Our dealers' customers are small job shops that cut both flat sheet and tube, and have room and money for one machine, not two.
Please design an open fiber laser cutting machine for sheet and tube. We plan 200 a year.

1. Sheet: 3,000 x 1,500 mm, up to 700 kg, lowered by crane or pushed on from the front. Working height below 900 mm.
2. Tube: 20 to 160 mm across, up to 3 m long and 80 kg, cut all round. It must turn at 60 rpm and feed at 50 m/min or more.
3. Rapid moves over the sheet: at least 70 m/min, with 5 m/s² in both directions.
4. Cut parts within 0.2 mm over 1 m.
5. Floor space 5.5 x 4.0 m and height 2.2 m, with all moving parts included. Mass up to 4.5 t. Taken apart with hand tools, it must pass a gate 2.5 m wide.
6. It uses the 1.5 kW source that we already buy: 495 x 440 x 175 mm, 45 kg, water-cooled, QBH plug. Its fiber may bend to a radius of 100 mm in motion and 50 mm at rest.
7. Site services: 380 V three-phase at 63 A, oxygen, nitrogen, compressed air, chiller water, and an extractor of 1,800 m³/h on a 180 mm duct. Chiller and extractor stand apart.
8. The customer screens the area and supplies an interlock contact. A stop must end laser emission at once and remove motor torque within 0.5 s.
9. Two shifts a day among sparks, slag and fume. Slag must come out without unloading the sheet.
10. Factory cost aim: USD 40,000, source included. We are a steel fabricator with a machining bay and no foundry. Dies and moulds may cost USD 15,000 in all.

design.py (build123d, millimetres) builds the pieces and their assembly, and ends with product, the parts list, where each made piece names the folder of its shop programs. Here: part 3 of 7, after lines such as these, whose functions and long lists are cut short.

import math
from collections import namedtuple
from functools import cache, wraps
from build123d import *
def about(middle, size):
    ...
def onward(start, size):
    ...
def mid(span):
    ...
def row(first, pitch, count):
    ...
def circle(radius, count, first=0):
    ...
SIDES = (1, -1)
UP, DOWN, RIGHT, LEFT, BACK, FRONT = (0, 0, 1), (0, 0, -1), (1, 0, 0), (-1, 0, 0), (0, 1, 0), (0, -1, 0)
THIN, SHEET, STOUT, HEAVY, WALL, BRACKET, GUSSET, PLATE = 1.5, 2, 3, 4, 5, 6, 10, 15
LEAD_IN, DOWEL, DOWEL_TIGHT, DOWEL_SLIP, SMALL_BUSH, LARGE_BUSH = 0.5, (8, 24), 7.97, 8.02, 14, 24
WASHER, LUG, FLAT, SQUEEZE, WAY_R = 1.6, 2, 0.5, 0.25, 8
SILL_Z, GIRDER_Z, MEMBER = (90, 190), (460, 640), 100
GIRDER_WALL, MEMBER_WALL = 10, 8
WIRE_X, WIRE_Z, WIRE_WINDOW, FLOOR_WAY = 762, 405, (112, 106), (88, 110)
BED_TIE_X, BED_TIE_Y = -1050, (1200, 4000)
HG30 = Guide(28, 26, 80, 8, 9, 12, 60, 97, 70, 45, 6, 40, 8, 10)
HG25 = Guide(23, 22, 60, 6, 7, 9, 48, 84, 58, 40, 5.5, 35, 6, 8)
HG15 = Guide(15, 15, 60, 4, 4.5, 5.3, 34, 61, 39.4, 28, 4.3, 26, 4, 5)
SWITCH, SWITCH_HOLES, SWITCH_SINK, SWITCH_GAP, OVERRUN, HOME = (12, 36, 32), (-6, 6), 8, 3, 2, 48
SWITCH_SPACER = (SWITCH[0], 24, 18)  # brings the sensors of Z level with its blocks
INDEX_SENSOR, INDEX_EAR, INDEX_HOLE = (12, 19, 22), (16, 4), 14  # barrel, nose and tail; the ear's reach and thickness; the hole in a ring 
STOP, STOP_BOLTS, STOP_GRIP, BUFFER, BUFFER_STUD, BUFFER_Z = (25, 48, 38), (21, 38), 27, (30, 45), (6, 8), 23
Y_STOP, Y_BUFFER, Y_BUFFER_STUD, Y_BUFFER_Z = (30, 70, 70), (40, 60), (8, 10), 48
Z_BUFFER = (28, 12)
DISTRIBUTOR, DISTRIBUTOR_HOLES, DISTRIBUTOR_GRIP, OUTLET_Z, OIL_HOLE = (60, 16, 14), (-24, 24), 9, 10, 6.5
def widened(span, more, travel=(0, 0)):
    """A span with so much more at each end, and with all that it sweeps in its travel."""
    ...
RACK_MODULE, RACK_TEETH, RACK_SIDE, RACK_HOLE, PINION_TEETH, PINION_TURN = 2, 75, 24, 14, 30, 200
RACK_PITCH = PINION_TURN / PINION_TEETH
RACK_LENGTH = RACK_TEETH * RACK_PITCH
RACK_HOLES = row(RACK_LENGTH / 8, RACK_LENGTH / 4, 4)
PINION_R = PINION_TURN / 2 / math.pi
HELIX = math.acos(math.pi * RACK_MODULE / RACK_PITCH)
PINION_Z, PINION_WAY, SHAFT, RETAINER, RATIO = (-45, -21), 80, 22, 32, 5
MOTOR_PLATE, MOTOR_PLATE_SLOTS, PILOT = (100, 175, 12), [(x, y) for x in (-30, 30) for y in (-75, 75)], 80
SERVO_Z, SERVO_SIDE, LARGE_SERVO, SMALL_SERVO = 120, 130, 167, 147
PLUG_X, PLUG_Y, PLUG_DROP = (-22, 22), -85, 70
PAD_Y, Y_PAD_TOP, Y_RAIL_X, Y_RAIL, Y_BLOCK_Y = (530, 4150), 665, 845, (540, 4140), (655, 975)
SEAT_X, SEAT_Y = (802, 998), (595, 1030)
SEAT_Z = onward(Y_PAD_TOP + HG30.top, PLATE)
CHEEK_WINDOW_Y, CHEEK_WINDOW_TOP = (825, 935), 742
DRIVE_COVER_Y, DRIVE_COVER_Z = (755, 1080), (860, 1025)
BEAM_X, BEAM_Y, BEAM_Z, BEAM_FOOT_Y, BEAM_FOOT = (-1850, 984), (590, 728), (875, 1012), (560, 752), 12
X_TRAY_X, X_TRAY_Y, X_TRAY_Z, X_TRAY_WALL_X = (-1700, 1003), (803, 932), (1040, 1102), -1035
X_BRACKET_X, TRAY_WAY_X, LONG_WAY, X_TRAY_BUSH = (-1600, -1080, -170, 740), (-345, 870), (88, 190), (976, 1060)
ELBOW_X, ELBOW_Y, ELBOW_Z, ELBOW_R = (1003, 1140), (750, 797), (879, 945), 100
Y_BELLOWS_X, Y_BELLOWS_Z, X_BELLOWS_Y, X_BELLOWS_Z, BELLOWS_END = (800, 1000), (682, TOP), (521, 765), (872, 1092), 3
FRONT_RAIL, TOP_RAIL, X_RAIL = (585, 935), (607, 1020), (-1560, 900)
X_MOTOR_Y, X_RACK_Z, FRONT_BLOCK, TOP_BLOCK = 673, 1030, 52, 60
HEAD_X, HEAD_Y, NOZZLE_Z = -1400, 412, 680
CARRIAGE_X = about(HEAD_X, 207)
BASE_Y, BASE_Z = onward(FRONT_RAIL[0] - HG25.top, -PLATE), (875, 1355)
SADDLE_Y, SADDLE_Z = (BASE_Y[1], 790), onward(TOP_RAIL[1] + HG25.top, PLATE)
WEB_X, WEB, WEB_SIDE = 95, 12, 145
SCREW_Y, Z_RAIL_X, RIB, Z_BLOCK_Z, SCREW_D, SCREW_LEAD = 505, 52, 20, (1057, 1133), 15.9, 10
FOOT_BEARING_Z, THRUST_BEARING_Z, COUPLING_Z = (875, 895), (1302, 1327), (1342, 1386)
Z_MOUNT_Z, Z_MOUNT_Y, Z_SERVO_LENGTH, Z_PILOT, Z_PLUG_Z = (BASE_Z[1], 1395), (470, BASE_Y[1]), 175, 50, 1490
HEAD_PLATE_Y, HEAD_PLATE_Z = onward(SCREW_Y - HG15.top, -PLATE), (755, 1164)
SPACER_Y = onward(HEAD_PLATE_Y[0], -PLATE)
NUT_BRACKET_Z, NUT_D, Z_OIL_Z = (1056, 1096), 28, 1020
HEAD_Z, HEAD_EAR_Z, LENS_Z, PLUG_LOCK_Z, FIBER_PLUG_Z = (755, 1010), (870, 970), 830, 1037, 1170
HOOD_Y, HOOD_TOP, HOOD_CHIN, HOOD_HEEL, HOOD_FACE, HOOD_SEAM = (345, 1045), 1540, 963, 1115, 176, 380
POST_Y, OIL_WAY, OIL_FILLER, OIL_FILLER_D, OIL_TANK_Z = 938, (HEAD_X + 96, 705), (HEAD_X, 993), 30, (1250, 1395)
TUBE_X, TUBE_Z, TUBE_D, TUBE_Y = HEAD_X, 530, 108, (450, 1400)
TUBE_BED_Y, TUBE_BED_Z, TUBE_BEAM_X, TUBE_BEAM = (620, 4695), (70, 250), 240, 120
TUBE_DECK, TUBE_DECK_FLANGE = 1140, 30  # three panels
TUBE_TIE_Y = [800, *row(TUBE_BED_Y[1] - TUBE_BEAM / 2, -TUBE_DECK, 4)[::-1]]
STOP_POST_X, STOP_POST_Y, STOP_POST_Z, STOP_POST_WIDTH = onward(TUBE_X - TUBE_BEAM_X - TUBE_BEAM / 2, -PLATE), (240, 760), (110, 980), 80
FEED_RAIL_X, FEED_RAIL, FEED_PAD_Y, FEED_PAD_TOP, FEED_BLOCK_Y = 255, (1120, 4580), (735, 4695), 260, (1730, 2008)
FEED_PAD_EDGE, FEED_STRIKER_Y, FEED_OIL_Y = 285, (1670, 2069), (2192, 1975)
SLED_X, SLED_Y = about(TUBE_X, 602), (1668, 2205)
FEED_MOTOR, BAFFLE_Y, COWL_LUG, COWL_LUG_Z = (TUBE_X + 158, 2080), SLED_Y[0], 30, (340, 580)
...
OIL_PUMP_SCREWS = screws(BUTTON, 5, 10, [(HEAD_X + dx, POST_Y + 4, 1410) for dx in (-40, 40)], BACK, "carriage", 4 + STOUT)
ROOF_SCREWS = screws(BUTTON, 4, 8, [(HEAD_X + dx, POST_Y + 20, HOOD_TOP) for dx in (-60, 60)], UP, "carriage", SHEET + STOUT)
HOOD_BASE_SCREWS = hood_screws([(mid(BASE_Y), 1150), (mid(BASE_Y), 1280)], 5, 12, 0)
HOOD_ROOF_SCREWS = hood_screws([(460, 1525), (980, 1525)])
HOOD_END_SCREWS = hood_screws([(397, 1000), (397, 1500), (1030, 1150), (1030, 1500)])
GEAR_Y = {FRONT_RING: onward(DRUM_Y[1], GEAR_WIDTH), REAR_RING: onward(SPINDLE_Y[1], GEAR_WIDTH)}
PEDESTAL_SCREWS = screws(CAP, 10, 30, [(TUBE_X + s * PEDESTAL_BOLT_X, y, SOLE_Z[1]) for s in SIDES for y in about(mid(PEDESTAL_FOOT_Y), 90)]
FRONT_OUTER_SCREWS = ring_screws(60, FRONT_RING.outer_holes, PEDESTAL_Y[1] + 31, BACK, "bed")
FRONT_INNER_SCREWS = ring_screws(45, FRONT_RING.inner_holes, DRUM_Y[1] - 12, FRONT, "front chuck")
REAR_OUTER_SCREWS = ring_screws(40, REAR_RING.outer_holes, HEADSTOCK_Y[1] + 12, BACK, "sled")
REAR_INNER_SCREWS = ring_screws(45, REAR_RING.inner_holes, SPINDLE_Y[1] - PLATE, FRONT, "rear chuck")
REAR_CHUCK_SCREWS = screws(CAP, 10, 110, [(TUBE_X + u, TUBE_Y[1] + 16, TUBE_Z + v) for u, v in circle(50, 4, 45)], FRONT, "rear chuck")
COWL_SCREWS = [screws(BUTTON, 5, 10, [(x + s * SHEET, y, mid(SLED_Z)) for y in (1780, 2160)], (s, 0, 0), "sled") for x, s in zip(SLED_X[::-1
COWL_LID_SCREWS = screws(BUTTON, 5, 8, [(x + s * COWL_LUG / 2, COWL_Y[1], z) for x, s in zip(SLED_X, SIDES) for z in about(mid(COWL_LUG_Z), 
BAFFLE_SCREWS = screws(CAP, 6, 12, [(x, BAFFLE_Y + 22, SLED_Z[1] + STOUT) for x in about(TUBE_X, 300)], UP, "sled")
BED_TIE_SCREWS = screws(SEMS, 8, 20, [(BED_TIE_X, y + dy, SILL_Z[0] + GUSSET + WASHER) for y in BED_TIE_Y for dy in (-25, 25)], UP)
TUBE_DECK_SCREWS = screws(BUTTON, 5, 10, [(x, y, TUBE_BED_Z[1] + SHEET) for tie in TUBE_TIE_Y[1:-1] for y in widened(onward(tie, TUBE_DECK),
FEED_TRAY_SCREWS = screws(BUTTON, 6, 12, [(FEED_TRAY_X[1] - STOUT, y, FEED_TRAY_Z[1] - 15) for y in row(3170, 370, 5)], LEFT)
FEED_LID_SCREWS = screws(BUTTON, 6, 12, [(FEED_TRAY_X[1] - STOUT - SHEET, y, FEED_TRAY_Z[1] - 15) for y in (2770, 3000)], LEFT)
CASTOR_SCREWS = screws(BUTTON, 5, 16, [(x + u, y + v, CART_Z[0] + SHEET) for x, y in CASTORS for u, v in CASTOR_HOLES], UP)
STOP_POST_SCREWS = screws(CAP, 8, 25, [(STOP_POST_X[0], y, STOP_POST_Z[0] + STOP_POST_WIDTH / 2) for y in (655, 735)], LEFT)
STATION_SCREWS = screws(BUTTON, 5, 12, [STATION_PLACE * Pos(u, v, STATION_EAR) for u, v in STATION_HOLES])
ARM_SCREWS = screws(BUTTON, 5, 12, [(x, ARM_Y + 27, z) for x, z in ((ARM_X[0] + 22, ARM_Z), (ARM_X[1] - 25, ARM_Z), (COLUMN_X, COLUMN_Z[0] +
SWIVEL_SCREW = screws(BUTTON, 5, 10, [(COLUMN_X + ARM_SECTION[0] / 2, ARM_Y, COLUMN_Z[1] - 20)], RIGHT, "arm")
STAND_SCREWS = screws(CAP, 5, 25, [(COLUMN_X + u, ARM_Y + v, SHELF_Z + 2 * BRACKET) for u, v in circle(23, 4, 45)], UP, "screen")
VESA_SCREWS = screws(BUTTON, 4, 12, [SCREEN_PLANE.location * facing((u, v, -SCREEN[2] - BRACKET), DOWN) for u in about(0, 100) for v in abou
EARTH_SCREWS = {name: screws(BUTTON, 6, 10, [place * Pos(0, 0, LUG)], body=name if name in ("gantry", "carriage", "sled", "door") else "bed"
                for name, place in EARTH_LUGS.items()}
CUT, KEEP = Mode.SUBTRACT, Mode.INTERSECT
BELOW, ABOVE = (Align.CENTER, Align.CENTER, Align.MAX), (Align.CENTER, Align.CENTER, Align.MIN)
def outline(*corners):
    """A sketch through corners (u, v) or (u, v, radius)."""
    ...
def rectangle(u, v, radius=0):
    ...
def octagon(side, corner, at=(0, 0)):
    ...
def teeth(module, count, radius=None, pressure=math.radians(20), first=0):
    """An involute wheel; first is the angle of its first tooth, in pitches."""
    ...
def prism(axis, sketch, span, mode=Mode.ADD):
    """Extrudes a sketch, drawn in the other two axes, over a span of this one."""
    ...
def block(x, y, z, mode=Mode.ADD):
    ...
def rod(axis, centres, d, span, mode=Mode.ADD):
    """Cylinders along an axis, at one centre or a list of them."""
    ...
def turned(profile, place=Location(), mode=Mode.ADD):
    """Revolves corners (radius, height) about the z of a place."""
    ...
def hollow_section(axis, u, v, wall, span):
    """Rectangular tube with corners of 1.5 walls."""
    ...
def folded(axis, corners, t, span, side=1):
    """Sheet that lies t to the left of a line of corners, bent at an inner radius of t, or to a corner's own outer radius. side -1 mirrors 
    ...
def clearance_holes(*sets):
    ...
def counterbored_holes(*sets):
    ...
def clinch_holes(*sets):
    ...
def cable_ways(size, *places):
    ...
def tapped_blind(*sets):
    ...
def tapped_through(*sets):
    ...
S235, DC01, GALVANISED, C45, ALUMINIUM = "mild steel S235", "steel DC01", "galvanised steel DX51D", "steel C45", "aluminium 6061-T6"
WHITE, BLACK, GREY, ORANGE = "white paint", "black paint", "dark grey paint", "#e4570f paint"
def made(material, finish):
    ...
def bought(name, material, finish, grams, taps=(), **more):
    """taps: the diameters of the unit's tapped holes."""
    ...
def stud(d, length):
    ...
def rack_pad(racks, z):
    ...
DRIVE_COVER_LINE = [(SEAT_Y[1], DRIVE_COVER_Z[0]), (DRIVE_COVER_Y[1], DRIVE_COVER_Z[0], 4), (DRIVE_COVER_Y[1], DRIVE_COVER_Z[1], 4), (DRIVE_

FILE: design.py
@made(DC01, WHITE)
def make_drive_cover():
    with BuildPart() as p:
        folded("x", [(SEAT_Y[1], SEAT_Z[1] + 1), *DRIVE_COVER_LINE], SHEET, SEAT_X)
        prism("z", rectangle(about(mid(SEAT_X), 166), (SEAT_Y[0], X_TRAY_Y[1]), WAY_R), about(DRIVE_COVER_Z[1], 10), CUT)  # it slides off past the plugged leads
    return p.part


def drive_cheek():
    prism("x", outline((SEAT_Y[0], SEAT_Z[0]), (SEAT_Y[1], SEAT_Z[0]), *DRIVE_COVER_LINE, (DRIVE_COVER_Y[0], BEAM_Z[0] - 1), (SEAT_Y[0], BEAM_Z[0] - 1)), onward(SEAT_X[1], SHEET))
    clearance_holes(DRIVE_COVER_SCREWS[0])


@made(DC01, WHITE)
def make_drive_cheek():
    with BuildPart() as p:
        drive_cheek()
    return p.part


@made(DC01, WHITE)
def make_outer_drive_cheek():
    """Its window shows the edge of the motor plate."""
    with BuildPart() as p:
        drive_cheek()
        prism("x", rectangle(CHEEK_WINDOW_Y, (0, CHEEK_WINDOW_TOP), 3), onward(SEAT_X[1], SHEET), CUT)
    return p.part


@made(DC01, GREY)
def make_x_tray():
    with BuildPart() as p:
        (y0, y1), (z0, z1) = X_TRAY_Y, X_TRAY_Z
        folded("x", [(y0, z1), (y0, z0), (y1, z0), (y1, z1)], SHEET, (X_TRAY_WALL_X, X_TRAY_X[1]))
        block(X_TRAY_X, (y0 + 6, y1 - 6), onward(z0, SHEET))
        cable_ways(LONG_WAY, TRAY_WAYS[0])
        cable_ways(FLOOR_WAY, TRAY_WAYS[1])
        rod("y", X_TRAY_BUSH, SMALL_BUSH, onward(y0, SHEET), CUT)
        clinch_holes(CHAIN_FOOT_SCREWS[1])
    return p.part


@made(S235, GREY)
def make_x_tray_bracket():
    with BuildPart() as p:
        folded("x", [(X_TRAY_Y[1] - 8, X_TRAY_Z[0]), (BEAM_Y[1], X_TRAY_Z[0]), (BEAM_Y[1], 970)], BRACKET, about(X_BRACKET_X[0], 100))
        clearance_holes(X_TRAY_SCREWS)
    return p.part


ELBOW_BACK = [(ELBOW_Y[0], ELBOW_Z[0]), (X_TRAY_Y[1], ELBOW_Z[0], ELBOW_R), (X_TRAY_Y[1], X_TRAY_Z[1])]
ELBOW_FRONT = [(ELBOW_Y[1], X_TRAY_Z[1]), (ELBOW_Y[1], ELBOW_Z[1]), (ELBOW_Y[0], ELBOW_Z[1])]
ELBOW_INSIDE = (ELBOW_X[0] + SHEET, ELBOW_X[1] - SHEET)


@made(DC01, GREY)
def make_chute_back():
    with BuildPart() as p:
        folded("x", ELBOW_BACK, STOUT, ELBOW_INSIDE)
        clinch_holes(CHAIN_HEAD_SCREWS[0])
    return p.part


@made(DC01, GREY)
def make_chute_front():
    with BuildPart() as p:
        folded("x", ELBOW_FRONT, SHEET, ELBOW_INSIDE)
    return p.part


@made(DC01, GREY)
def make_outer_chute_cheek():
    with BuildPart() as p:
        prism("x", outline(*ELBOW_BACK, *ELBOW_FRONT), onward(ELBOW_X[1], -SHEET))
    return p.part


@made(DC01, GREY)
def make_inner_chute_cheek():
    with BuildPart() as p:
        prism("x", outline(*ELBOW_BACK, *ELBOW_FRONT), onward(ELBOW_X[0], SHEET))
        block(ELBOW_X, about(mid(X_TRAY_Y), 117), (X_TRAY_Z[0] + SHEET, X_TRAY_Z[1]), CUT)
    return p.part


@made(ALUMINIUM, "aluminium")
def make_motor_plate():
    """Centres a reducer, and slides in four slots to set the mesh."""
    with BuildPart() as p:
        with BuildSketch():
            RectangleRounded(*MOTOR_PLATE[:2], 10)
            Circle(PILOT / 2, mode=CUT)
            with Locations(MOTOR_PLATE_SLOTS):
                SlotCenterToCenter(6, CLEARANCE[8], mode=CUT)
        extrude(amount=MOTOR_PLATE[2])
        chamfer(p.edges().filter_by(GeomType.CIRCLE).group_by(SortBy.RADIUS)[-1], LEAD_IN)
        with Locations([facing((x, y, 0), DOWN) for x, y in REDUCER_HOLES]):
            CounterBoreHole(CLEARANCE[6] / 2, 5.5, 6.5)
    return p.part


@made(S235, "blackened steel")
def make_pinion_retainer():
    """Draws a helical pinion against its shaft's shoulder; the teeth thrust with up to 1150 N."""
    with BuildPart() as p:
        Cylinder(RETAINER / 2, HEAVY, align=BELOW)
        Hole(CLEARANCE[8] / 2)
    return p.part

# ---------------------------------------------------------------- carriage, Z slide and hood


@made(ALUMINIUM, "aluminium")
def make_z_base():
    with BuildPart() as p:
        block(CARRIAGE_X, BASE_Y, BASE_Z)
        for side in SIDES:
            block(about(HEAD_X + side * Z_RAIL_X, RIB), (SCREW_Y, BASE_Y[0]), BASE_Z)
        clearance_holes(FRONT_BLOCK_SCREWS, SADDLE_SCREWS, WEB_FRONT_SCREWS)
        tapped_through(SUPPORT_SCREWS)
        tapped_blind(Z_RAIL_SCREWS, Z_SWITCH_SCREWS, Z_MOUNT_SCREWS, *HOOD_BASE_SCREWS, *X_BELLOWS_SCREWS[1:3])
    return p.part


@made(ALUMINIUM, "aluminium")
def make_sensor_spacer():
    with BuildPart() as p:
        Box(*SWITCH_SPACER, align=ABOVE)
        with Locations([(0, y) for y in SWITCH_HOLES]):
            Hole(CLEARANCE[3] / 2)
    return p.part


@made(ALUMINIUM, "aluminium")
def make_carriage_plate():
    with BuildPart() as p:
        block(CARRIAGE_X, SADDLE_Y, SADDLE_Z)
        rod("z", (HEAD_X, X_MOTOR_Y), PINION_WAY, SADDLE_Z, CUT)
        counterbored_holes(TOP_BLOCK_SCREWS)
        rod("z", [*X_OIL_HOLES, OIL_WAY], OIL_HOLE, SADDLE_Z, CUT)
        clearance_holes(WEB_FOOT_SCREWS)
        tapped_through(MOTOR_PLATE_SCREWS[2], POST_SCREWS, X_STRIKER_SCREWS, DISTRIBUTOR_SCREWS["X"], EARTH_SCREWS["carriage"])
        tapped_blind(SADDLE_SCREWS, *X_BELLOWS_SCREWS[1:3])
    return p.part


@made(ALUMINIUM, "aluminium")
def make_carriage_web():
    with BuildPart() as p:
        y, z = BASE_Y[1], SADDLE_Z[1]
        prism("x", outline((y, z), (y + WEB_SIDE, z), (y + WEB_SIDE, z + 15, 5), (y + 15, z + WEB_SIDE, 5), (y, z + WEB_SIDE)), about(HEAD_X + WEB_X, WEB))
        tapped_blind(WEB_FRONT_SCREWS, WEB_FOOT_SCREWS)
    return p.part


@made(ALUMINIUM, "aluminium")
def make_z_motor_mount():
    with BuildPart() as p:
        prism("z", rectangle(about(HEAD_X, 126), Z_MOUNT_Y, 5), Z_MOUNT_Z)
        rod("z", (HEAD_X, SCREW_Y), Z_PILOT, Z_MOUNT_Z, CUT)  # servo flange 60: pilot 50, bolt circle 70
        chamfer(p.edges().filter_by(GeomType.CIRCLE).group_by(SortBy.RADIUS)[-1], LEAD_IN)
        rod("y", (HEAD_X, COUPLING_Z[1] - 8), 14, (Z_MOUNT_Y[0], SCREW_Y), CUT)  # for the hex key of the coupling
        clearance_holes(Z_MOUNT_SCREWS)
        tapped_blind(Z_SERVO_SCREWS)
    return p.part


@made(ALUMINIUM, "aluminium")
def make_nut_bracket():
    with BuildPart() as p:
        prism("z", rectangle(about(HEAD_X, 52), (HEAD_PLATE_Y[1], SCREW_Y + 20), 2), NUT_BRACKET_Z)
        rod("z", (HEAD_X, SCREW_Y), NUT_D, NUT_BRACKET_Z, CUT)  # SFU1610 nut
        chamfer(p.edges().filter_by(GeomType.CIRCLE).group_by(SortBy.RADIUS)[-1], LEAD_IN)
        tapped_blind(NUT_SCREWS, NUT_BRACKET_SCREWS)
    return p.part


@made(ALUMINIUM, "aluminium")
def make_head_plate():
    with BuildPart() as p:
        prism("y", rectangle(about(HEAD_X, 160), HEAD_PLATE_Z, 5), HEAD_PLATE_Y)
        counterbored_holes(Z_BLOCK_SCREWS)
        clearance_holes(NUT_BRACKET_SCREWS)
        rod("y", Z_OIL_HOLES, OIL_HOLE, HEAD_PLATE_Y, CUT)
        tapped_through(HEAD_SCREWS, MAST_SCREWS, DISTRIBUTOR_SCREWS["Z"])
    return p.part


@made(ALUMINIUM, "aluminium")
def make_head_spacer():
    with BuildPart() as p:
        prism("y", rectangle(about(HEAD_X, 112), about(mid(HEAD_EAR_Z), 130), 5), SPACER_Y)
        clearance_holes(HEAD_SCREWS)
    return p.part


@made(ALUMINIUM, "aluminium")
def make_mast():
    with BuildPart() as p:
        prism("y", rectangle(about(HEAD_X, 64), (1105, 1290), 5), SPACER_Y)
        clearance_holes(MAST_SCREWS)
        tapped_through(CHAIN_HEAD_SCREWS[2])
    return p.part


@made(DC01, GREY)
def make_hood_post():
    with BuildPart() as p:
        y, z, step, roof = SADDLE_Y[1] + STOUT, SADDLE_Z[1], HOOD_HEEL + 5, HOOD_TOP - SHEET - STOUT
        folded("x", [(y - 40, z), (y, z), (y, step), (POST_Y, step), (POST_Y, roof), (POST_Y + 35, roof)], STOUT, about(HEAD_X, 180))
        clearance_holes(POST_SCREWS)
        clinch_holes(ROOF_SCREWS, OIL_PUMP_SCREWS)
    return p.part


@made(DC01, GREY)
def make_x_anchor():
    with BuildPart() as p:
        y, z = POST_Y - STOUT, CHAIN_HEADS[1].position.Z - LARGE_LINK.height / 2
        folded("x", [(y, z - 35), (y, z), (X_TRAY_Y[0] + 8, z)], STOUT, (HEAD_X - 90, HEAD_X - 25))
        clinch_holes(CHAIN_HEAD_SCREWS[1])
    return p.part


@made(DC01, GREY)
def make_z_anchor():
    with BuildPart() as p:
        y, z = Z_CHAIN.plane.origin.Y + NARROW_LINK.height / 2, HOOD_TOP - 15
        folded("x", [(POST_Y - STOUT, z), (y, z), (y, z - 65)], STOUT, about(HEAD_X, 80))
        clinch_holes(CHAIN_FOOT_SCREWS[2])
    return p.part


HOOD_PROW = [(CARRIAGE_X[0], HOOD_SEAM - 2), (HEAD_X - HOOD_FACE / 2, HOOD_Y[0]), (HEAD_X + HOOD_FACE / 2, HOOD_Y[0]), (CARRIAGE_X[1], HOOD_SEAM - 2)]


@made(DC01, WHITE)
def make_hood_front():
    with BuildPart() as p:
        folded("z", [(CARRIAGE_X[0], HOOD_SEAM + 30), *HOOD_PROW, (CARRIAGE_X[1], HOOD_SEAM + 30)], SHEET, (HOOD_CHIN, HOOD_TOP - SHEET))
        clinch_holes(*HOOD_END_SCREWS)
    return p.part


@made(DC01, WHITE)
def make_hood_back():
    with BuildPart() as p:
        (x0, x1), y = CARRIAGE_X, HOOD_Y[1]
        folded("z", [(x1, y - 26), (x1, y), (x0, y), (x0, y - 26)], SHEET, (HOOD_HEEL, HOOD_TOP - SHEET))
        clinch_holes(*HOOD_END_SCREWS)
    return p.part


@made(DC01, WHITE)
def make_hood_roof():
    with BuildPart() as p:
        (x0, x1), skin = CARRIAGE_X, onward(HOOD_TOP, -SHEET)
        folded("y", [(x1, HOOD_TOP - 26), (x1, HOOD_TOP), (x0, HOOD_TOP), (x0, HOOD_TOP - 26)], SHEET, (HOOD_SEAM + 35, HOOD_Y[1] - 30))
        prism("z", outline((x0, HOOD_SEAM + 32), *HOOD_PROW, (x1, HOOD_SEAM + 32)), skin)
        block((x0 + 6, x1 - 6), (HOOD_SEAM, HOOD_Y[1]), skin)
        block(CARRIAGE_X, onward(HOOD_Y[1], -27), skin)
        for y in onward(Z_CHAIN.plane.origin.Y, -Z_CHAIN.end[1]):
            prism("z", rectangle(about(HEAD_X, 102), about(y, 56), 4), skin, CUT)
        prism("z", rectangle(about(HEAD_X, 68), about(SCREW_Y, 68), 6), skin, CUT)
        rod("z", OIL_FILLER, OIL_FILLER_D + 3, skin, CUT)
        clearance_holes(ROOF_SCREWS)
        clinch_holes(*HOOD_ROOF_SCREWS)
    return p.part


def hood_side(x):
    notch_y, notch_z, step = X_BELLOWS_Y[0] - 2, X_BELLOWS_Z[1] + 2, X_TRAY_Y[0] - 5
    prism("x", outline((HOOD_SEAM, HOOD_CHIN), (485, HOOD_CHIN, 50), (503, X_BELLOWS_Z[0]), (notch_y, X_BELLOWS_Z[0]), (notch_y, notch_z), (step, notch_z), (step, HOOD_HEEL),
                       (HOOD_Y[1], HOOD_HEEL), (HOOD_Y[1], HOOD_TOP), (HOOD_SEAM, HOOD_TOP)), x)
    clearance_holes(*HOOD_BASE_SCREWS, *HOOD_ROOF_SCREWS, *HOOD_END_SCREWS)


@made(DC01, WHITE)
def make_right_hood_side():
    with BuildPart() as p:
        hood_side(onward(CARRIAGE_X[1], THIN))
    return p.part


@made(DC01, WHITE)
def make_left_hood_side():
    with BuildPart() as p:
        hood_side(onward(CARRIAGE_X[0], -THIN))
        prism("x", rectangle(X_TRAY_Y, about(CHAIN_HEADS[1].position.Z, 66), 4), onward(CARRIAGE_X[0], -THIN), CUT)
    return p.part


# ---------------------------------------------------------------- tube station

AXIS = (TUBE_X, TUBE_Z)
ON_AXIS = facing((TUBE_X, 0, TUBE_Z), BACK)


def tube_beam(side):
    hollow_section("y", about(TUBE_X + side * TUBE_BEAM_X, TUBE_BEAM), TUBE_BED_Z, GIRDER_WALL, TUBE_BED_Y)
    rod("z", PEDESTAL_DOWELS, DOWEL_TIGHT, onward(TUBE_BED_Z[1], -GIRDER_WALL), CUT)
    tapped_through(PEDESTAL_SCREWS, FEED_STOP_SCREWS, FEED_TRAY_SCREWS, FEED_LID_SCREWS, STOP_POST_SCREWS, EARTH_SCREWS["tube bed"])


@made(S235, WHITE)
def make_inner_stringer():
    with BuildPart() as p:
        tube_beam(1)
    return p.part


@made(S235, WHITE)
def make_outer_stringer():
    with BuildPart() as p:
        tube_beam(-1)
    return p.part


@made(S235, WHITE)
def make_stringer_tie():
    with BuildPart() as p:
        hollow_section("x", about(TUBE_TIE_Y[2], TUBE_BEAM), onward(TUBE_BED_Z[1], -MEMBER), MEMBER_WALL, about(TUBE_X, 2 * TUBE_BEAM_X - TUBE_BEAM))
        tapped_through(TUBE_DECK_SCREWS)
    return p.part


@made(DC01, GREY)
def make_tube_deck():
    """Closes the tube bed between its rails; its edges are turned down from tie to tie."""
    with BuildPart() as p:
        (left, right), top = about(TUBE_X, 2 * TUBE_BEAM_X - TUBE_BEAM - 4), TUBE_BED_Z[1] + SHEET
        folded("y", [(right, top - TUBE_DECK_FLANGE), (right, top), (left, top), (left, top - TUBE_DECK_FLANGE)], SHEET, widened(TUBE_TIE_Y[1:3], -TUBE_BEAM / 2 - 5))
        block((left + 6, right - 6), widened(TUBE_TIE_Y[1:3], -0.5), (TUBE_BED_Z[1], top))
        clearance_holes(TUBE_DECK_SCREWS)
    return p.part


@made(S235, WHITE)
def make_stringer_end():
    with BuildPart() as p:
        prism("y", rectangle(about(0, TUBE_BEAM), about(0, TUBE_BED_Z[1] - TUBE_BED_Z[0]), 1.5 * GIRDER_WALL), (0, WALL))
    return p.part


@made(S235, WHITE)
def make_stringer_lug():
    """Ties the tube bed to the main bed; the holes leave room to align it."""
    with BuildPart() as p:
        block((TUBE_X + TUBE_BEAM_X + TUBE_BEAM / 2, BED_TIE_X + 30), about(BED_TIE_Y[0], MEMBER), onward(SILL_Z[0], GUSSET))
        with Locations(BED_TIE_SCREWS.places):
            Hole(5.75, BED_TIE_SCREWS.length)
    return p.part


def feed_pad(side, width):
    """One milled face carries the rail and the pedestal, so that both chucks stand at one height."""
    block(onward(TUBE_X + side * FEED_PAD_EDGE, -side * width), FEED_PAD_Y, (TUBE_BED_Z[1], FEED_PAD_TOP))
    rod("z", PEDESTAL_DOWELS, DOWEL_TIGHT, (TUBE_BED_Z[1], FEED_PAD_TOP), CUT)
    tapped_through(FEED_RAIL_SCREWS, FEED_STOP_SCREWS, PEDESTAL_SCREWS, BED_SWITCH_SCREWS)


@made(S235, BLACK)
def make_inner_feed_pad():
    with BuildPart() as p:
        feed_pad(1, 50)
    return p.part


@made(S235, BLACK)
def make_outer_feed_pad():
    with BuildPart() as p:
        feed_pad(-1, 80)
    return p.part


@made(S235, BLACK)
def make_feed_rack_pad():
    with BuildPart() as p:
        rack_pad(RACKS[3], TUBE_BED_Z[1])
        tapped_through(FEED_RACK_SCREWS)
    return p.part


PINION_AXIS, GEAR_GUARD_R, PINION_GUARD_R, GUARD_Y = (TUBE_X + FRONT_MESH, TUBE_Z + FRONT_MESH), 255, 75, (DRUM_Y[1] + 4, PEDESTAL_Y[0])


def bearing_seat(ring, y):
    """The recess that centres a bearing's outer ring, the bore that centres the air feed, and the index sensor's holes."""
    rod("y", AXIS, ring.race + 2, y, CUT)
    rod("y", AXIS, ring.outside + SEAT_PLAY, onward(y[0], RING_SEAT), CUT)
    rod("y", (TUBE_X, TUBE_Z - ring.index), INDEX_SENSOR[0] + 0.5, y, CUT)
    tapped_through(*INDEX_SCREWS)


@made(S235, WHITE)
def make_pedestal():
    with BuildPart() as p:
        sole = SOLE_Z[1]
        rod("y", AXIS, 2 * PEDESTAL_R, PEDESTAL_Y)
        rod("y", PINION_AXIS, 196, PEDESTAL_Y)
        prism("y", outline((TUBE_X - 240, sole), (TUBE_X + 240, sole), (TUBE_X + 225, TUBE_Z), (TUBE_X - 225, TUBE_Z)), PEDESTAL_Y)
        block(about(TUBE_X, 2 * PEDESTAL_R), PEDESTAL_Y, (0, sole), CUT)
        bearing_seat(FRONT_RING, PEDESTAL_Y)
        rod("y", PINION_AXIS, 108, PEDESTAL_Y, CUT)
        clearance_holes(FRONT_OUTER_SCREWS)
        tapped_through(MOTOR_PLATE_SCREWS[4])
    return p.part


@made(S235, WHITE)
def make_pedestal_sole():
    with BuildPart() as p:
        prism("z", rectangle(about(TUBE_X, 580), PEDESTAL_FOOT_Y, 8), SOLE_Z)
        rod("z", PEDESTAL_DOWELS, DOWEL_SLIP, SOLE_Z, CUT)
        clearance_holes(PEDESTAL_SCREWS)
    return p.part


def gusset(length, height):
    prism("x", outline((10, 0), (length, 0), (length, 12), (12, height), (0, height), (0, 10)), about(0, GUSSET))


@made(S235, WHITE)
def make_gusset():
    with BuildPart() as p:
        gusset(*GUSSET_SIDES)
    return p.part


@made(S235, WHITE)
def make_headstock_rib():
    """Rises past the bearing's axis, to carry the overhanging chuck. Its welds break off beside the motor plate and the air union."""
    with BuildPart() as p:
        gusset(*HEADSTOCK_RIB)
    return p.part


def guard(centre, radius, gap, toward):
    """A rolled band round a gear, open over gap degrees."""
    with BuildSketch() as band:
        Circle(radius)
        Circle(radius - WALL, mode=CUT)
        add(outline((0, 0), *[circle(2 * radius, 1, toward + a)[0] for a in (-gap / 2, 0, gap / 2)]), mode=CUT)
    prism("y", Pos(*centre) * band.sketch, GUARD_Y)


@made(S235, WHITE)
def make_gear_guard():
    with BuildPart() as p:
        guard(AXIS, GEAR_GUARD_R, 30, 45)
    return p.part


@made(S235, WHITE)
def make_pinion_guard():
    with BuildPart() as p:
        guard(PINION_AXIS, PINION_GUARD_R, 124, 225)
    return p.part


@made(S235, WHITE)
def make_pinion_cap():
    """Keeps fingers from the pinion where it stands out past the drum."""
    with BuildPart() as p:
        rod("y", PINION_AXIS, 2 * (PINION_GUARD_R - WALL) - 0.1, onward(GUARD_Y[0], STOUT))
        rod("y", AXIS, 2 * GEAR_GUARD_R + 2, GUARD_Y, CUT)
    return p.part


def gear_recess(ring, face):
    """A ring gear's bore, and the diameter and depth of the recess by which its rim reaches back round the bearing."""
    return ring.bore, ring.outside + 8, round(GEAR_Y[ring][1] - face - RING_SEAT + RING_WIDTH, 1)


def ring_gear(ring, count, face):
    (front, back), (bore, room, depth) = GEAR_Y[ring], gear_recess(ring, face)
    prism("y", Pos(*AXIS) * teeth(CHUCK_MODULE, count), GEAR_Y[ring])
    turned([(0, front), (bore / 2 + 1, front), (bore / 2, front + 1), (bore / 2, back - depth), (room / 2, back - depth, 0.4), (room / 2, back - 1), (room / 2 + 1, back), (0, back)], ON_AXIS, CUT)
    rod("y", (TUBE_X, TUBE_Z - ring.index), INDEX_HOLE, GEAR_Y[ring], CUT)


@made(C45, "blackened steel")
def make_front_ring_gear():
    with BuildPart() as p:
        ring_gear(FRONT_RING, FRONT_TEETH[0], PEDESTAL_Y[0])
        clearance_holes(FRONT_INNER_SCREWS)
    return p.part


@made(C45, "blackened steel")
def make_rear_ring_gear():
    with BuildPart() as p:
        ring_gear(REAR_RING, REAR_TEETH[0], HEADSTOCK_Y[0])
        clearance_holes(REAR_INNER_SCREWS)
    return p.part


SPINDLE_NOSE, SPIGOT = SPINDLE_D - REGISTER_PLAY, (REAR_RING.bore - REGISTER_PLAY, REGISTER)  # they centre in the chuck, and through the ring gear in the bearing


@made(C45, "steel")
def make_spindle():
    with BuildPart() as p:
        (front, back), nose, flange, spigot, end = SPINDLE_Y, SPINDLE_NOSE / 2, SPINDLE_FLANGE / 2, SPIGOT[0] / 2, SPINDLE_Y[1] + SPIGOT[1]
        turned([(SPINDLE_BORE / 2, front), (nose - 1, front), (nose, front + 1), (nose, back - PLATE), (flange - 0.5, back - PLATE), (flange, back - PLATE + 0.5),
                (flange, back - 0.5), (flange - 0.5, back), (spigot, back), (spigot, end - 1), (spigot - 1, end), (SPINDLE_BORE / 2, end)], ON_AXIS)
        clearance_holes(REAR_INNER_SCREWS)
        tapped_blind(REAR_CHUCK_SCREWS)
    return p.part


@made(S235, WHITE)
def make_sled_plate():
    with BuildPart() as p:
        prism("z", rectangle(SLED_X, SLED_Y, 8), SLED_Z)
        rod("z", FEED_MOTOR, PINION_WAY, SLED_Z, CUT)
        rod("z", FEED_OIL_HOLES, OIL_HOLE, SLED_Z, CUT)
        clearance_holes(FEED_BLOCK_SCREWS, FEED_STRIKER_SCREWS)
        tapped_through(MOTOR_PLATE_SCREWS[3], BAFFLE_SCREWS, DISTRIBUTOR_SCREWS["feed"], EARTH_SCREWS["sled"])
        tapped_blind(*COWL_SCREWS)
    return p.part


@made(S235, WHITE)
def make_headstock():
    with BuildPart() as p:
        left, right, top = TUBE_X - 240, TUBE_X + 140, TUBE_Z + 125
        prism("y", outline((left, SLED_Z[1]), (right, SLED_Z[1]), (right, top, 60), (left, top, 40)), HEADSTOCK_Y)
        bearing_seat(REAR_RING, HEADSTOCK_Y)
        rod("y", (TUBE_X - REAR_MESH, TUBE_Z), PINION_WAY, HEADSTOCK_Y, CUT)
        clearance_holes(REAR_OUTER_SCREWS)
        tapped_through(MOTOR_PLATE_SCREWS[5])
    return p.part


@made(DC01, BLACK)
def make_gear_baffle():
    """Keeps fingers and slag from the rear gears."""
    with BuildPart() as p:
        folded("x", [(BAFFLE_Y, COWL_Z[1] - 8), (BAFFLE_Y, SLED_Z[1]), (BAFFLE_Y + 35, SLED_Z[1])], STOUT, about(TUBE_X, 340))
        rod("y", AXIS, SPINDLE_D + 8, onward(BAFFLE_Y, STOUT), CUT)
        clearance_holes(BAFFLE_SCREWS)
    return p.part


def cowl_line(foot, stepped):
    left, right, top = SLED_X[0] - SHEET, SLED_X[1] + SHEET, COWL_Z[1]
    shoulder = [(right, COWL_STEP_Z, COWL_R), (COWL_STEP_X[1], COWL_STEP_Z, COWL_R), (COWL_STEP_X[0], top, COWL_R)] if stepped else [(right, top, COWL_R)]
    return [(right, foot), *shoulder, (left, top, COWL_R), (left, foot)]


@made(DC01, WHITE)
def make_high_cowl():
    with BuildPart() as p:
        folded("y", cowl_line(COWL_Z[0], False), SHEET, (COWL_Y[0] + SHEET, COWL_STEP_Y))
        clearance_holes(*COWL_SCREWS)
    return p.part


@made(DC01, WHITE)
def make_stepped_cowl():
    with BuildPart() as p:
        folded("y", cowl_line(COWL_Z[0], True), SHEET, (COWL_STEP_Y, COWL_Y[1] - SHEET))
        cable_ways(COWL_WAY, SLED_WAY)
        clearance_holes(*COWL_SCREWS)
    return p.part


@made(DC01, WHITE)
def make_cowl_front():
    with BuildPart() as p:
        prism("y", outline(*cowl_line(SLED_Z[0] + 3, False)), onward(COWL_Y[0], SHEET))
        prism("y", rectangle(about(TUBE_X, 290), (0, TUBE_Z + 138), 90), onward(COWL_Y[0], SHEET), CUT)
    return p.part


@made(DC01, WHITE)
def make_cowl_back():
    """Comes off to reach the plugs of both motors and the air union."""
    with BuildPart() as p:
        prism("y", outline(*cowl_line(SLED_Z[0] + 3, True)), onward(COWL_Y[1], -SHEET))
        rod("y", (TUBE_X, SLED_Z[1] + OUTLET_Z), 18, onward(COWL_Y[1], -SHEET), CUT)  # for the grease gun
        clearance_holes(COWL_LID_SCREWS)
    return p.part


@made(S235, WHITE)
def make_cowl_lug():
    with BuildPart() as p:
        block(onward(SLED_X[0], COWL_LUG), onward(COWL_Y[1] - SHEET, -WALL), COWL_LUG_Z)
        tapped_through(COWL_LID_SCREWS)
    return p.part


@made(DC01, WHITE)
def make_cowl_infill():
    with BuildPart() as p:
        top, foot = COWL_Z[1] - SHEET, COWL_STEP_Z - COWL_R
        prism("y", outline((SLED_X[1], foot), (SLED_X[1], top, COWL_R - SHEET), (COWL_STEP_X[0] - 10, top), (COWL_STEP_X[1], foot)), onward(COWL_STEP_Y, -SHEET))
    return p.part


@made(DC01, "grey paint")
def make_feed_anchor():
    with BuildPart() as p:
        y, z = CHAIN_BOX_Y[0], CHAIN_BOX_Z[0]
        folded("x", [(y, CHAIN_BOX_Z[1] - 2 * SHEET), (y, z), (CHAIN_HEADS[3].position.Y - 10, z)], STOUT, (CHAIN_BOX_X[0] + SHEET, CHAIN_BOX_X[1]))
        clinch_holes(CHAIN_HEAD_SCREWS[3])
    return p.part


@made(DC01, "grey paint")
def make_feed_anchor_hood():
    with BuildPart() as p:
        folded("y", [(CHAIN_BOX_X[1], CHAIN_BOX_Z[1]), (CHAIN_BOX_X[0], CHAIN_BOX_Z[1]), (CHAIN_BOX_X[0], CHAIN_BOX_Z[0])], SHEET, CHAIN_BOX_Y)
        rod("z", [(s.position.X, s.position.Y) for s in CHAIN_HEAD_SCREWS[3].places], 13, CHAIN_BOX_Z, CUT)  # for the driver
    return p.part


@made(S235, GREY)
def make_feed_tray():
    with BuildPart() as p:
        (x0, x1), (z0, z1) = FEED_TRAY_X, FEED_TRAY_Z
        folded("y", [(x0, FEED_TRAY_RIM), (x0, z0), (x1, z0), (x1, z1)], STOUT, FEED_TRAY_Y)
        cable_ways(FLOOR_WAY, FEED_WAY)
        clearance_holes(FEED_TRAY_SCREWS, FEED_LID_SCREWS)
        clinch_holes(CHAIN_FOOT_SCREWS[3])
    return p.part


@made(DC01, GREY)
def make_feed_tray_lid():
    with BuildPart() as p:
        x0, x1 = FEED_TRAY_X[0] - SHEET - 1, FEED_TRAY_X[1] - STOUT - SHEET
        folded("y", [(x1, FEED_TRAY_Z[1]), (x1, FEED_LID_Z), (x0, FEED_LID_Z), (x0, FEED_TRAY_Z[0] + 6)], SHEET, (FEED_TRAY_Y[0], FEED_LID_Y))
        clearance_holes(FEED_LID_SCREWS)
    return p.part


@made(DC01, GREY)
def make_cart_trough():
    with BuildPart() as p:
        (y0, y1), (z0, z1) = CART_Y, CART_Z
        folded("x", [(y0, z1), (y0, z0), (y1, z0), (y1, z1)], SHEET, (CART_X[0] + SHEET, CART_X[1] - SHEET))
        clearance_holes(CASTOR_SCREWS)
    return p.part


@made(DC01, GREY)
def make_cart_end():
    with BuildPart() as p:
        prism("x", rectangle(CART_Y, CART_Z, 2 * SHEET), onward(CART_X[0], SHEET))
    return p.part


@made(S235, WHITE)
def make_stop_post():
    """Holds the tube side's stop button in front of the beam's reach, and shields its cable from sparks."""
    with BuildPart() as p:
        (front, back), (foot, top) = STOP_POST_Y, STOP_POST_Z
        inner, step = front + STOP_POST_WIDTH, foot + STOP_POST_WIDTH
        prism("x", outline((front, foot, 8), (back, foot, 8), (back, step, 8), (inner, step, 20), (inner, top, 8), (front, top, 8)), STOP_POST_X)
        clearance_holes(STOP_POST_SCREWS)
        tapped_through(STATION_SCREWS)
    return p.part

# ---------------------------------------------------------------- monitor arm


@made(S235, WHITE)
def make_arm_tube():
    with BuildPart() as p:
        hollow_section("x", about(ARM_Y, ARM_SECTION[1]), about(ARM_Z, ARM_SECTION[0]), STOUT, ARM_X)
        clinch_holes(ARM_SCREWS)
    return p.part


@made(S235, WHITE)
def make_arm_column():
    with BuildPart() as p:
        hollow_section("z", about(COLUMN_X, ARM_SECTION[0]), about(ARM_Y, ARM_SECTION[1]), STOUT, COLUMN_Z)
        clinch_holes(ARM_SCREWS)
        clearance_holes(SWIVEL_SCREW)
    return p.part


@made(S235, BLACK)
def make_keyboard_shelf():
    with BuildPart() as p:
        (x0, x1), (n0, n1), (y0, y1) = about(COLUMN_X, SHELF_WIDTH), about(COLUMN_X, 124), SHELF_Y
        prism("z", outline((x0, y0, 6), (x1, y0, 6), (x1, y1, 6), (n1, y1, 20), (n1, ARM_Y + 34, 6), (n0, ARM_Y + 34, 6), (n0, y1, 20), (x0, y1, 6)), onward(SHELF_Z, BRACKET))
        rod("z", (COLUMN_X, ARM_Y), LARGE_BUSH, onward(SHELF_Z, BRACKET), CUT)
        clearance_holes(STAND_SCREWS)
    return p.part


SCREEN_SOCKET = SCREEN_PLANE.location * Pos(0, 70, -SCREEN[2])


@made(S235, BLACK)
def make_screen_stand():
    with BuildPart() as p:
        top, z = SCREEN_PLANE.from_local_coords((0, SCREEN[1] / 2 + 65, -SCREEN[2])), SHELF_Z + BRACKET
        folded("x", [(top.Y, top.Z), (top.Y - (top.Z - z) * math.tan(math.radians(SCREEN_LEAN)), z), (ARM_Y + 34, z)], BRACKET, about(COLUMN_X, 124))
        rod("z", (COLUMN_X, ARM_Y), LARGE_BUSH, onward(z, BRACKET), CUT)
        with Locations(SCREEN_SOCKET):
            Hole(15, 10)
        clearance_holes(STAND_SCREWS, VESA_SCREWS)
    return p.part


@made("FR4", "green plastic")
def make_interface_board():
    with BuildPart() as p:
        with BuildSketch():
            Rectangle(*BOARD[:2])
            with Locations(BOARD_HOLES):
                Circle(1.6, mode=CUT)
        extrude(amount=BOARD[2])
    return p.part


# ---------------------------------------------------------------- bought: guides, racks and drives


def rail(guide, span):
    """A profile rail with the holes of the HGR series, ordered with any two of them within 0.5 of their distance."""
    with BuildPart() as p:
        w, h = guide.width / 2, guide.height
        flank = [(w, 0), (w, 0.25 * h), (0.7 * w, 0.4 * h), (0.7 * w, 0.58 * h), (w, 0.73 * h), (w, h - 1.5), (w - 1.5, h)]
        prism("y", outline(*flank, *[(-x, z) for x, z in flank[::-1]]), span)
        with Locations([(0, y, h) for y in rail_holes(guide, span)]):
            CounterBoreHole(guide.bore / 2, CAP_HEAD[guide.screw] / 2 + 0.5, guide.sink, h)
    return p.part


def ball_block(guide):
    with BuildPart() as p:
        block(about(0, guide.block_width), about(0, guide.steel), (guide.under, guide.top))
        block(about(0, guide.block_width - 2), about(0, guide.block_length), (guide.under, guide.top - 1))  # ball returns and wipers
        w, h = guide.width / 2 + 0.03, guide.height
        flank = [(w, 0), (w, 0.3 * h), (0.8 * w, 0.42 * h), (0.8 * w, 0.63 * h), (w, 0.73 * h), (w, h + 0.03)]
        prism("y", outline(*flank, *[(-x, z) for x, z in flank[::-1]]), about(0, guide.block_length), CUT)
        with Locations((0, 0, guide.top)), GridLocations(guide.holes, guide.holes, 2, 2):
            Hole(guide.block_screw / 2, guide.thread)
    return p.part


Y_GUIDE, X_GUIDE = "linear guide HGR30 x 3600 with two HGH30CA blocks", "linear guide HGR25 x 2460 with two HGH25CA blocks"
Z_GUIDE, FEED_GUIDE = "linear guide HGR15 x 480 with two HGH15CA blocks", "linear guide HGR25 x 3460 with two HGH25CA blocks"


@bought(Y_GUIDE, "steel", "steel", 15700)
def make_y_rail():
    return rail(HG30, Y_RAIL)


@bought(Y_GUIDE, "steel", "steel", 880, taps=(8,))
def make_y_block():
    return ball_block(HG30)


@bought(X_GUIDE, "steel", "steel", 7900)
def make_x_rail():
    return rail(HG25, X_RAIL)


@bought(X_GUIDE, "steel", "steel", 510, taps=(6,))
def make_x_block():
    return ball_block(HG25)


@bought(Z_GUIDE, "steel", "steel", 700)
def make_z_rail():
    return rail(HG15, BASE_Z)


@bought(Z_GUIDE, "steel", "steel", 180, taps=(4,))
def make_z_block():
    return ball_block(HG15)


@bought(FEED_GUIDE, "steel", "steel", 11000)
def make_feed_rail():
    return rail(HG25, FEED_RAIL)


@bought(FEED_GUIDE, "steel", "steel", 510, taps=(6,))
def make_feed_block():
    return ball_block(HG25)


RACK_SET = "helical rack and pinion set, module 2, 30 teeth, hardened and ground"
RACK_PRESSURE = math.atan(math.tan(math.radians(20)) / math.cos(HELIX))


def rack(lengths):
    with BuildPart() as p:
        slope, root, back, end = math.tan(RACK_PRESSURE), 1.25 * RACK_MODULE, RACK_SIDE - RACK_MODULE, lengths * RACK_LENGTH
        flanks = [(x, y + s * (RACK_PITCH / 4 + x * slope)) for y in row(RACK_PITCH / 2, RACK_PITCH, lengths * RACK_TEETH) for x, s in ((root, -1), (-RACK_MODULE, -1), (-RACK_MODULE, 1), (root, 1))]
        lean = Vector(0, math.tan(HELIX), 1) * RACK_SIDE
        extrude(Pos(lean / -2) * outline((back, 0), (root, 0), *flanks, (root, end), (back, end)), lean.length, dir=lean.normalized())
        with Locations([(RACK_HOLE, y, RACK_SIDE / 2) for y in row(RACK_HOLES[0], RACK_LENGTH / 4, 4 * lengths)]):
            CounterBoreHole(3.5, 5.5, 7, RACK_SIDE)
    return p.part


@bought(RACK_SET, "steel", "blackened steel", 4100)
def make_rack():
    return rack(2)


@bought(RACK_SET, "steel", "blackened steel", 2050)
def make_short_rack():
    return rack(1)


KEY_TOP, SET_SCREW_Z = SHAFT / 2 + 2.5, -11


def pinion_hub():
    rod("z", (0, 0), 45, (PINION_Z[1], -2))
    rod("z", (0, 0), SHAFT, (PINION_Z[0], 0), CUT)
    block((0, KEY_TOP + 0.3), about(0, 6), (PINION_Z[0], 0), CUT)  # keyway DIN 6885, 6 x 6
    rod("x", (0, SET_SCREW_Z), 5, (0, 25), CUT)


@bought(RACK_SET, "steel", "steel", 650, taps=(5,))
def make_rack_pinion():
    with BuildPart() as p:
        wheel, twist = teeth(RACK_MODULE, PINION_TEETH, PINION_R, RACK_PRESSURE), math.degrees(RACK_SIDE / 2 * math.tan(HELIX) / PINION_R)
        loft([Pos(0, 0, mid(PINION_Z) + share * RACK_SIDE / 2) * Rot(0, 0, share * twist) * wheel for share in row(-1, 2 / 3, 4)])
        pinion_hub()
    return p.part


def spur_pinion(count):
    with BuildPart() as p:
        prism("z", teeth(CHUCK_MODULE, count, first=0.5), PINION_Z)
        pinion_hub()
    return p.part


@bought("spur pinion, module 3, 30 teeth, hardened and ground", "steel", "steel", 1280, taps=(5,))
def make_front_pinion():
    return spur_pinion(FRONT_TEETH[1])


@bought("spur pinion, module 3, 18 teeth, hardened and ground", "steel", "steel", 520, taps=(5,))
def make_rear_pinion():
    return spur_pinion(REAR_TEETH[1])


def reducer():
    with BuildPart() as p:
        face = MOTOR_PLATE[2]
        turned([(0, 4), (PILOT / 2 - 0.5, 4), (PILOT / 2 - 0.02, 4.5), (PILOT / 2 - 0.02, face), (44, face), (44, 95), (0, 95)])
        prism("z", octagon(90, 5), (face, face + 16))
        prism("z", octagon(SERVO_SIDE, 8), (95, SERVO_Z))
        turned([(0, 4), (15.03, 4), (15.03, 40), (36, 40), (36, 76), (22, 76), (22, SERVO_Z - 6), (55, SERVO_Z - 6), (55, SERVO_Z), (0, SERVO_Z)], mode=CUT)
        rod("z", REDUCER_HOLES, 6, (face, face + 14), CUT)
    return p.part


def output_shaft():
    """The keyed shaft with its planet carrier; it ends inside the pinion."""
    with BuildPart() as p:
        r, end = SHAFT / 2 - 0.01, PINION_Z[0] + 1
        turned([(0, end), (r - 1, end), (r, end + 1), (r, -2), (15, -2), (15, 40.1), (33, 40.1), (33, 52), (0, 52)])
        block((0, KEY_TOP), about(0, 5.98), (PINION_Z[0] + 3, -5))
        rod("z", (0, 0), 8, onward(end, 19), CUT)  # centre hole DIN 332 DR M8
        rod("z", circle(21.5, 3), 26, (52, 72))
    return p.part


def servo(length):
    with BuildPart() as p:
        end = SERVO_Z + length
        rod("z", (0, 0), 109.96, (SERVO_Z - 5, SERVO_Z))
        prism("z", octagon(SERVO_SIDE, 8), (SERVO_Z, SERVO_Z + 12))
        rod("z", circle(72.5, 4, 45), 13, (SERVO_Z + 12, SERVO_Z + 20))
        prism("z", octagon(SERVO_SIDE, 38), (SERVO_Z + 12, end - 35))
        turned([(0, end - 35), (48, end - 35), (46, end, 6), (0, end)])  # encoder cap
        block(about(0, 74), (PLUG_Y - 12, -50), (end - PLUG_DROP - 52, end - PLUG_DROP - 28))
        rod("z", [(x, PLUG_Y) for x in PLUG_X], 24, onward(end - PLUG_DROP, -30))  # keyed plugs for power and encoder
        turned([(0, SERVO_Z - 5), (12.53, SERVO_Z - 5), (12.53, SERVO_Z + 18), (36, SERVO_Z + 18), (36, end - 52), (12.53, end - 52), (12.53, end - 32), (32, end - 32), (32, end - 8), (0, end - 8)], mode=CUT)
    return p.part


def rotor(length):
    """Sun wheel, clamping hub, shaft, magnets and encoder disc."""
    with BuildPart() as p:
        end = SERVO_Z + length
        turned([(0, 54), (7.5, 54), (7.5, 78), (19, 78), (19, 108), (12.5, 108), (12.5, SERVO_Z + 18.1), (35, SERVO_Z + 18.1), (35, end - 52.1), (12.5, end - 52.1),
                (12.5, end - 22), (26, end - 22), (26, end - 19), (0, end - 19)])
    return p.part


LARGE_DRIVE = "AC servo motor 220 V 1500 W, 7.2 N m, 2000 rpm, with encoder and planetary reducer 5:1"
SMALL_DRIVE = "AC servo motor 220 V 1000 W, 4.8 N m, 2000 rpm, with encoder and planetary reducer 5:1"


@bought(LARGE_DRIVE, "aluminium", BLACK, 5300)
def make_large_servo():
    return servo(LARGE_SERVO)


@bought(LARGE_DRIVE, "steel", "steel", 2400)
def make_large_rotor():
    return rotor(LARGE_SERVO)


@bought(LARGE_DRIVE, "steel", "aluminium", 2700, taps=(6,))
def make_large_reducer():
    return reducer()


@bought(LARGE_DRIVE, "steel", "steel", 900, taps=(8,))
def make_large_output():
    return output_shaft()


@bought(SMALL_DRIVE, "aluminium", "light grey paint", 4900)
def make_small_servo():
    return servo(SMALL_SERVO)


@bought(SMALL_DRIVE, "steel", "steel", 1900)
def make_small_rotor():
    return rotor(SMALL_SERVO)


@bought(SMALL_DRIVE, "steel", "aluminium", 2700, taps=(6,))
def make_small_reducer():
    return reducer()


@bought(SMALL_DRIVE, "steel", "steel", 900, taps=(8,))
def make_small_output():
    return output_shaft()


def buffer(size, thread):
    with BuildPart() as p:
        (d, height), r, length = size, thread[0] / 2, thread[1]
        turned([(0, -length), (r, -length), (r, 0), (d / 2, 0), (d / 2, height, 3), (0, height)])
    return p.part


# If nothing brakes, the buffers stop their axis and its rotors from full speed
@bought("polyurethane buffer 30 x 45 with M6 stud, 95 J", "TPU", "black rubber", 48, threads=stud(*BUFFER_STUD))
def make_buffer():
    return buffer(BUFFER, BUFFER_STUD)


@bought("polyurethane buffer 40 x 60 with M8 stud, 225 J", "TPU", "black rubber", 110, threads=stud(*Y_BUFFER_STUD))
def make_y_buffer():
    return buffer(Y_BUFFER, Y_BUFFER_STUD)


@bought("polyurethane stop ring 28 x 12 for a ball screw of 16", "TPU", "black rubber", 4)
def make_z_buffer():
    with BuildPart() as p:
        Cylinder(Z_BUFFER[0] / 2, Z_BUFFER[1])
        Hole(SCREW_D / 2 - SQUEEZE)
    return p.part


@bought("flanged inductive proximity sensor 24 V, barrel 12, range 4", "brass", "chrome", 30)
def make_index_sensor():
    with BuildPart() as p:
        (d, nose, tail), (ear, thick) = INDEX_SENSOR, INDEX_EAR
        rod("z", (0, 0), d, (-nose, tail))
        prism("z", rectangle((-8, ear + 7), about(0, 16), 6), (0, thick))
        rod("z", (ear, 0), CLEARANCE[5], (0, thick), CUT)
    return p.part


@bought("inductive proximity sensor 24 V, range 5, normally closed", "PBT-GF30", "black plastic", 30)
def make_limit_sensor():
    with BuildPart() as p:
        Box(*SWITCH, align=ABOVE)
        with Locations([(0, y, SWITCH[2]) for y in SWITCH_HOLES]):
            CounterBoreHole(1.7, 3.25, SWITCH_SINK)
    return p.part


# ---------------------------------------------------------------- bought: Z drive and cutting head

SCREW_AXIS, BEAM_AXIS = (HEAD_X, SCREW_Y), (HEAD_X, HEAD_Y)
BALL_SCREW, Z_SERVO = "ball screw SFU1610 with nut, ends machined for BK12 and BF12", "AC servo motor 220 V 400 W, 1.3 N m, 3000 rpm, with encoder and 24 V holding brake"


SHAFT_Z, LOCK_THREAD_Z = (FOOT_BEARING_Z[0] + 2, COUPLING_Z[0] + 18), onward(THRUST_BEARING_Z[1], 14)
LOCK_THREAD = {"male": True, "d": 12, "pitch": 1, "from": [0, 0, LOCK_THREAD_Z[0] - mid(SHAFT_Z)], "to": [0, 0, LOCK_THREAD_Z[1] - mid(SHAFT_Z)]}  # M12 x 1, the end for a BK12


@bought(BALL_SCREW, "steel", "steel", 680, threads=[LOCK_THREAD])
def make_ball_screw():
    with BuildPart() as p:
        rod("z", SCREW_AXIS, 9.98, SHAFT_Z)
        rod("z", SCREW_AXIS, 11.98, (THRUST_BEARING_Z[0] - 1, COUPLING_Z[0]))
        rod("z", SCREW_AXIS, 12, LOCK_THREAD_Z)
        rod("z", SCREW_AXIS, SCREW_D, (FOOT_BEARING_Z[1] + 0.5, THRUST_BEARING_Z[0] - 0.02))
        block(about(HEAD_X, 10), onward(SCREW_Y - 5 + FLAT, -1), COUPLING_Z, CUT)
    return p.part


@bought(BALL_SCREW, "steel", "steel", 250)
def make_ball_nut():
    with BuildPart() as p:
        top = NUT_BRACKET_Z[1] + 10
        rod("z", SCREW_AXIS, 48, (NUT_BRACKET_Z[1], top))
        block(about(HEAD_X, 50), about(SCREW_Y, 40), (0, top), KEEP)
        rod("z", SCREW_AXIS, NUT_D - 0.04, (top - 55, top))
        rod("z", SCREW_AXIS, 16, (top - 55, top), CUT)
        rod("z", NUT_HOLES, CLEARANCE[5], (NUT_BRACKET_Z[1], top), CUT)
    return p.part


def screw_support(z, bore):
    block(about(HEAD_X, 60), onward(BASE_Y[0], -30), z)
    block(about(HEAD_X, 34), onward(BASE_Y[0], -43), z)
    rod("z", SCREW_AXIS, bore, z, CUT)
    clearance_holes(SUPPORT_SCREWS)


@bought("fixed support BK12 with paired angular-contact ball bearings", "steel", "blackened steel", 410)
def make_thrust_bearing():
    with BuildPart() as p:
        screw_support(THRUST_BEARING_Z, 12.02)
    return p.part


@bought("floating support BF12 with ball bearing 6000", "steel", "blackened steel", 320)
def make_foot_bearing():
    with BuildPart() as p:
        screw_support(FOOT_BEARING_Z, 10.02)
    return p.part


@bought("disc coupling 32 x 44, bores 10 and 14", "aluminium", "aluminium", 80, taps=(5,))
def make_z_coupling():
    with BuildPart() as p:
        rod("z", SCREW_AXIS, 32, COUPLING_Z)
        rod("z", SCREW_AXIS, 10, COUPLING_Z, CUT)
        rod("z", SCREW_AXIS, 14, (mid(COUPLING_Z), COUPLING_Z[1]), CUT)
        rod("y", [(HEAD_X, z) for z in about(mid(COUPLING_Z), 28)], 5, onward(SCREW_Y, -20), CUT)
    return p.part


@bought(Z_SERVO, "aluminium", "aluminium", 1600)
def make_z_servo():
    with BuildPart() as p:
        z = Z_MOUNT_Z[1]
        rod("z", SCREW_AXIS, Z_PILOT - 0.04, (z - 3, z))
        prism("z", octagon(60, 2, SCREW_AXIS), (z, z + 7))
        prism("z", octagon(60, 17.5, SCREW_AXIS), (z + 7, z + Z_SERVO_LENGTH - 12))
        rod("z", SCREW_AXIS, 48, onward(z + Z_SERVO_LENGTH, -12))
        rod("y", [(HEAD_X + dx, Z_PLUG_Z) for dx in (-9, 9)], 15, (SCREW_Y + 24, SCREW_Y + 50))
        rod("z", SCREW_AXIS, 14.04, (z - 3, z + 150), CUT)
        rod("z", SCREW_AXIS, 32, (z + 15, z + 85), CUT)
        rod("z", SCREW_AXIS, 44, (z + 108, z + 120), CUT)  # brake
        clearance_holes(Z_SERVO_SCREWS)
    return p.part


@bought(Z_SERVO, "steel", "steel", 400)
def make_z_rotor():
    with BuildPart() as p:
        z = Z_MOUNT_Z[1]
        rod("z", SCREW_AXIS, 13.98, (z - 30, z + 148))
        block(about(HEAD_X, 14), onward(SCREW_Y - 7 + FLAT, -1), COUPLING_Z, CUT)
        rod("z", SCREW_AXIS, 30, (z + 15.1, z + 84.9))
        rod("z", SCREW_AXIS, 42, (z + 112, z + 116))  # brake disc
    return p.part


CUTTING_HEAD = "autofocus laser cutting head 24 V, QBH socket, lens 30 x F150 on a motor and lead screw, with height amplifier"
AMPLIFIER_PORT = (HEAD_X - 48, HEAD_Y - 8, 960)
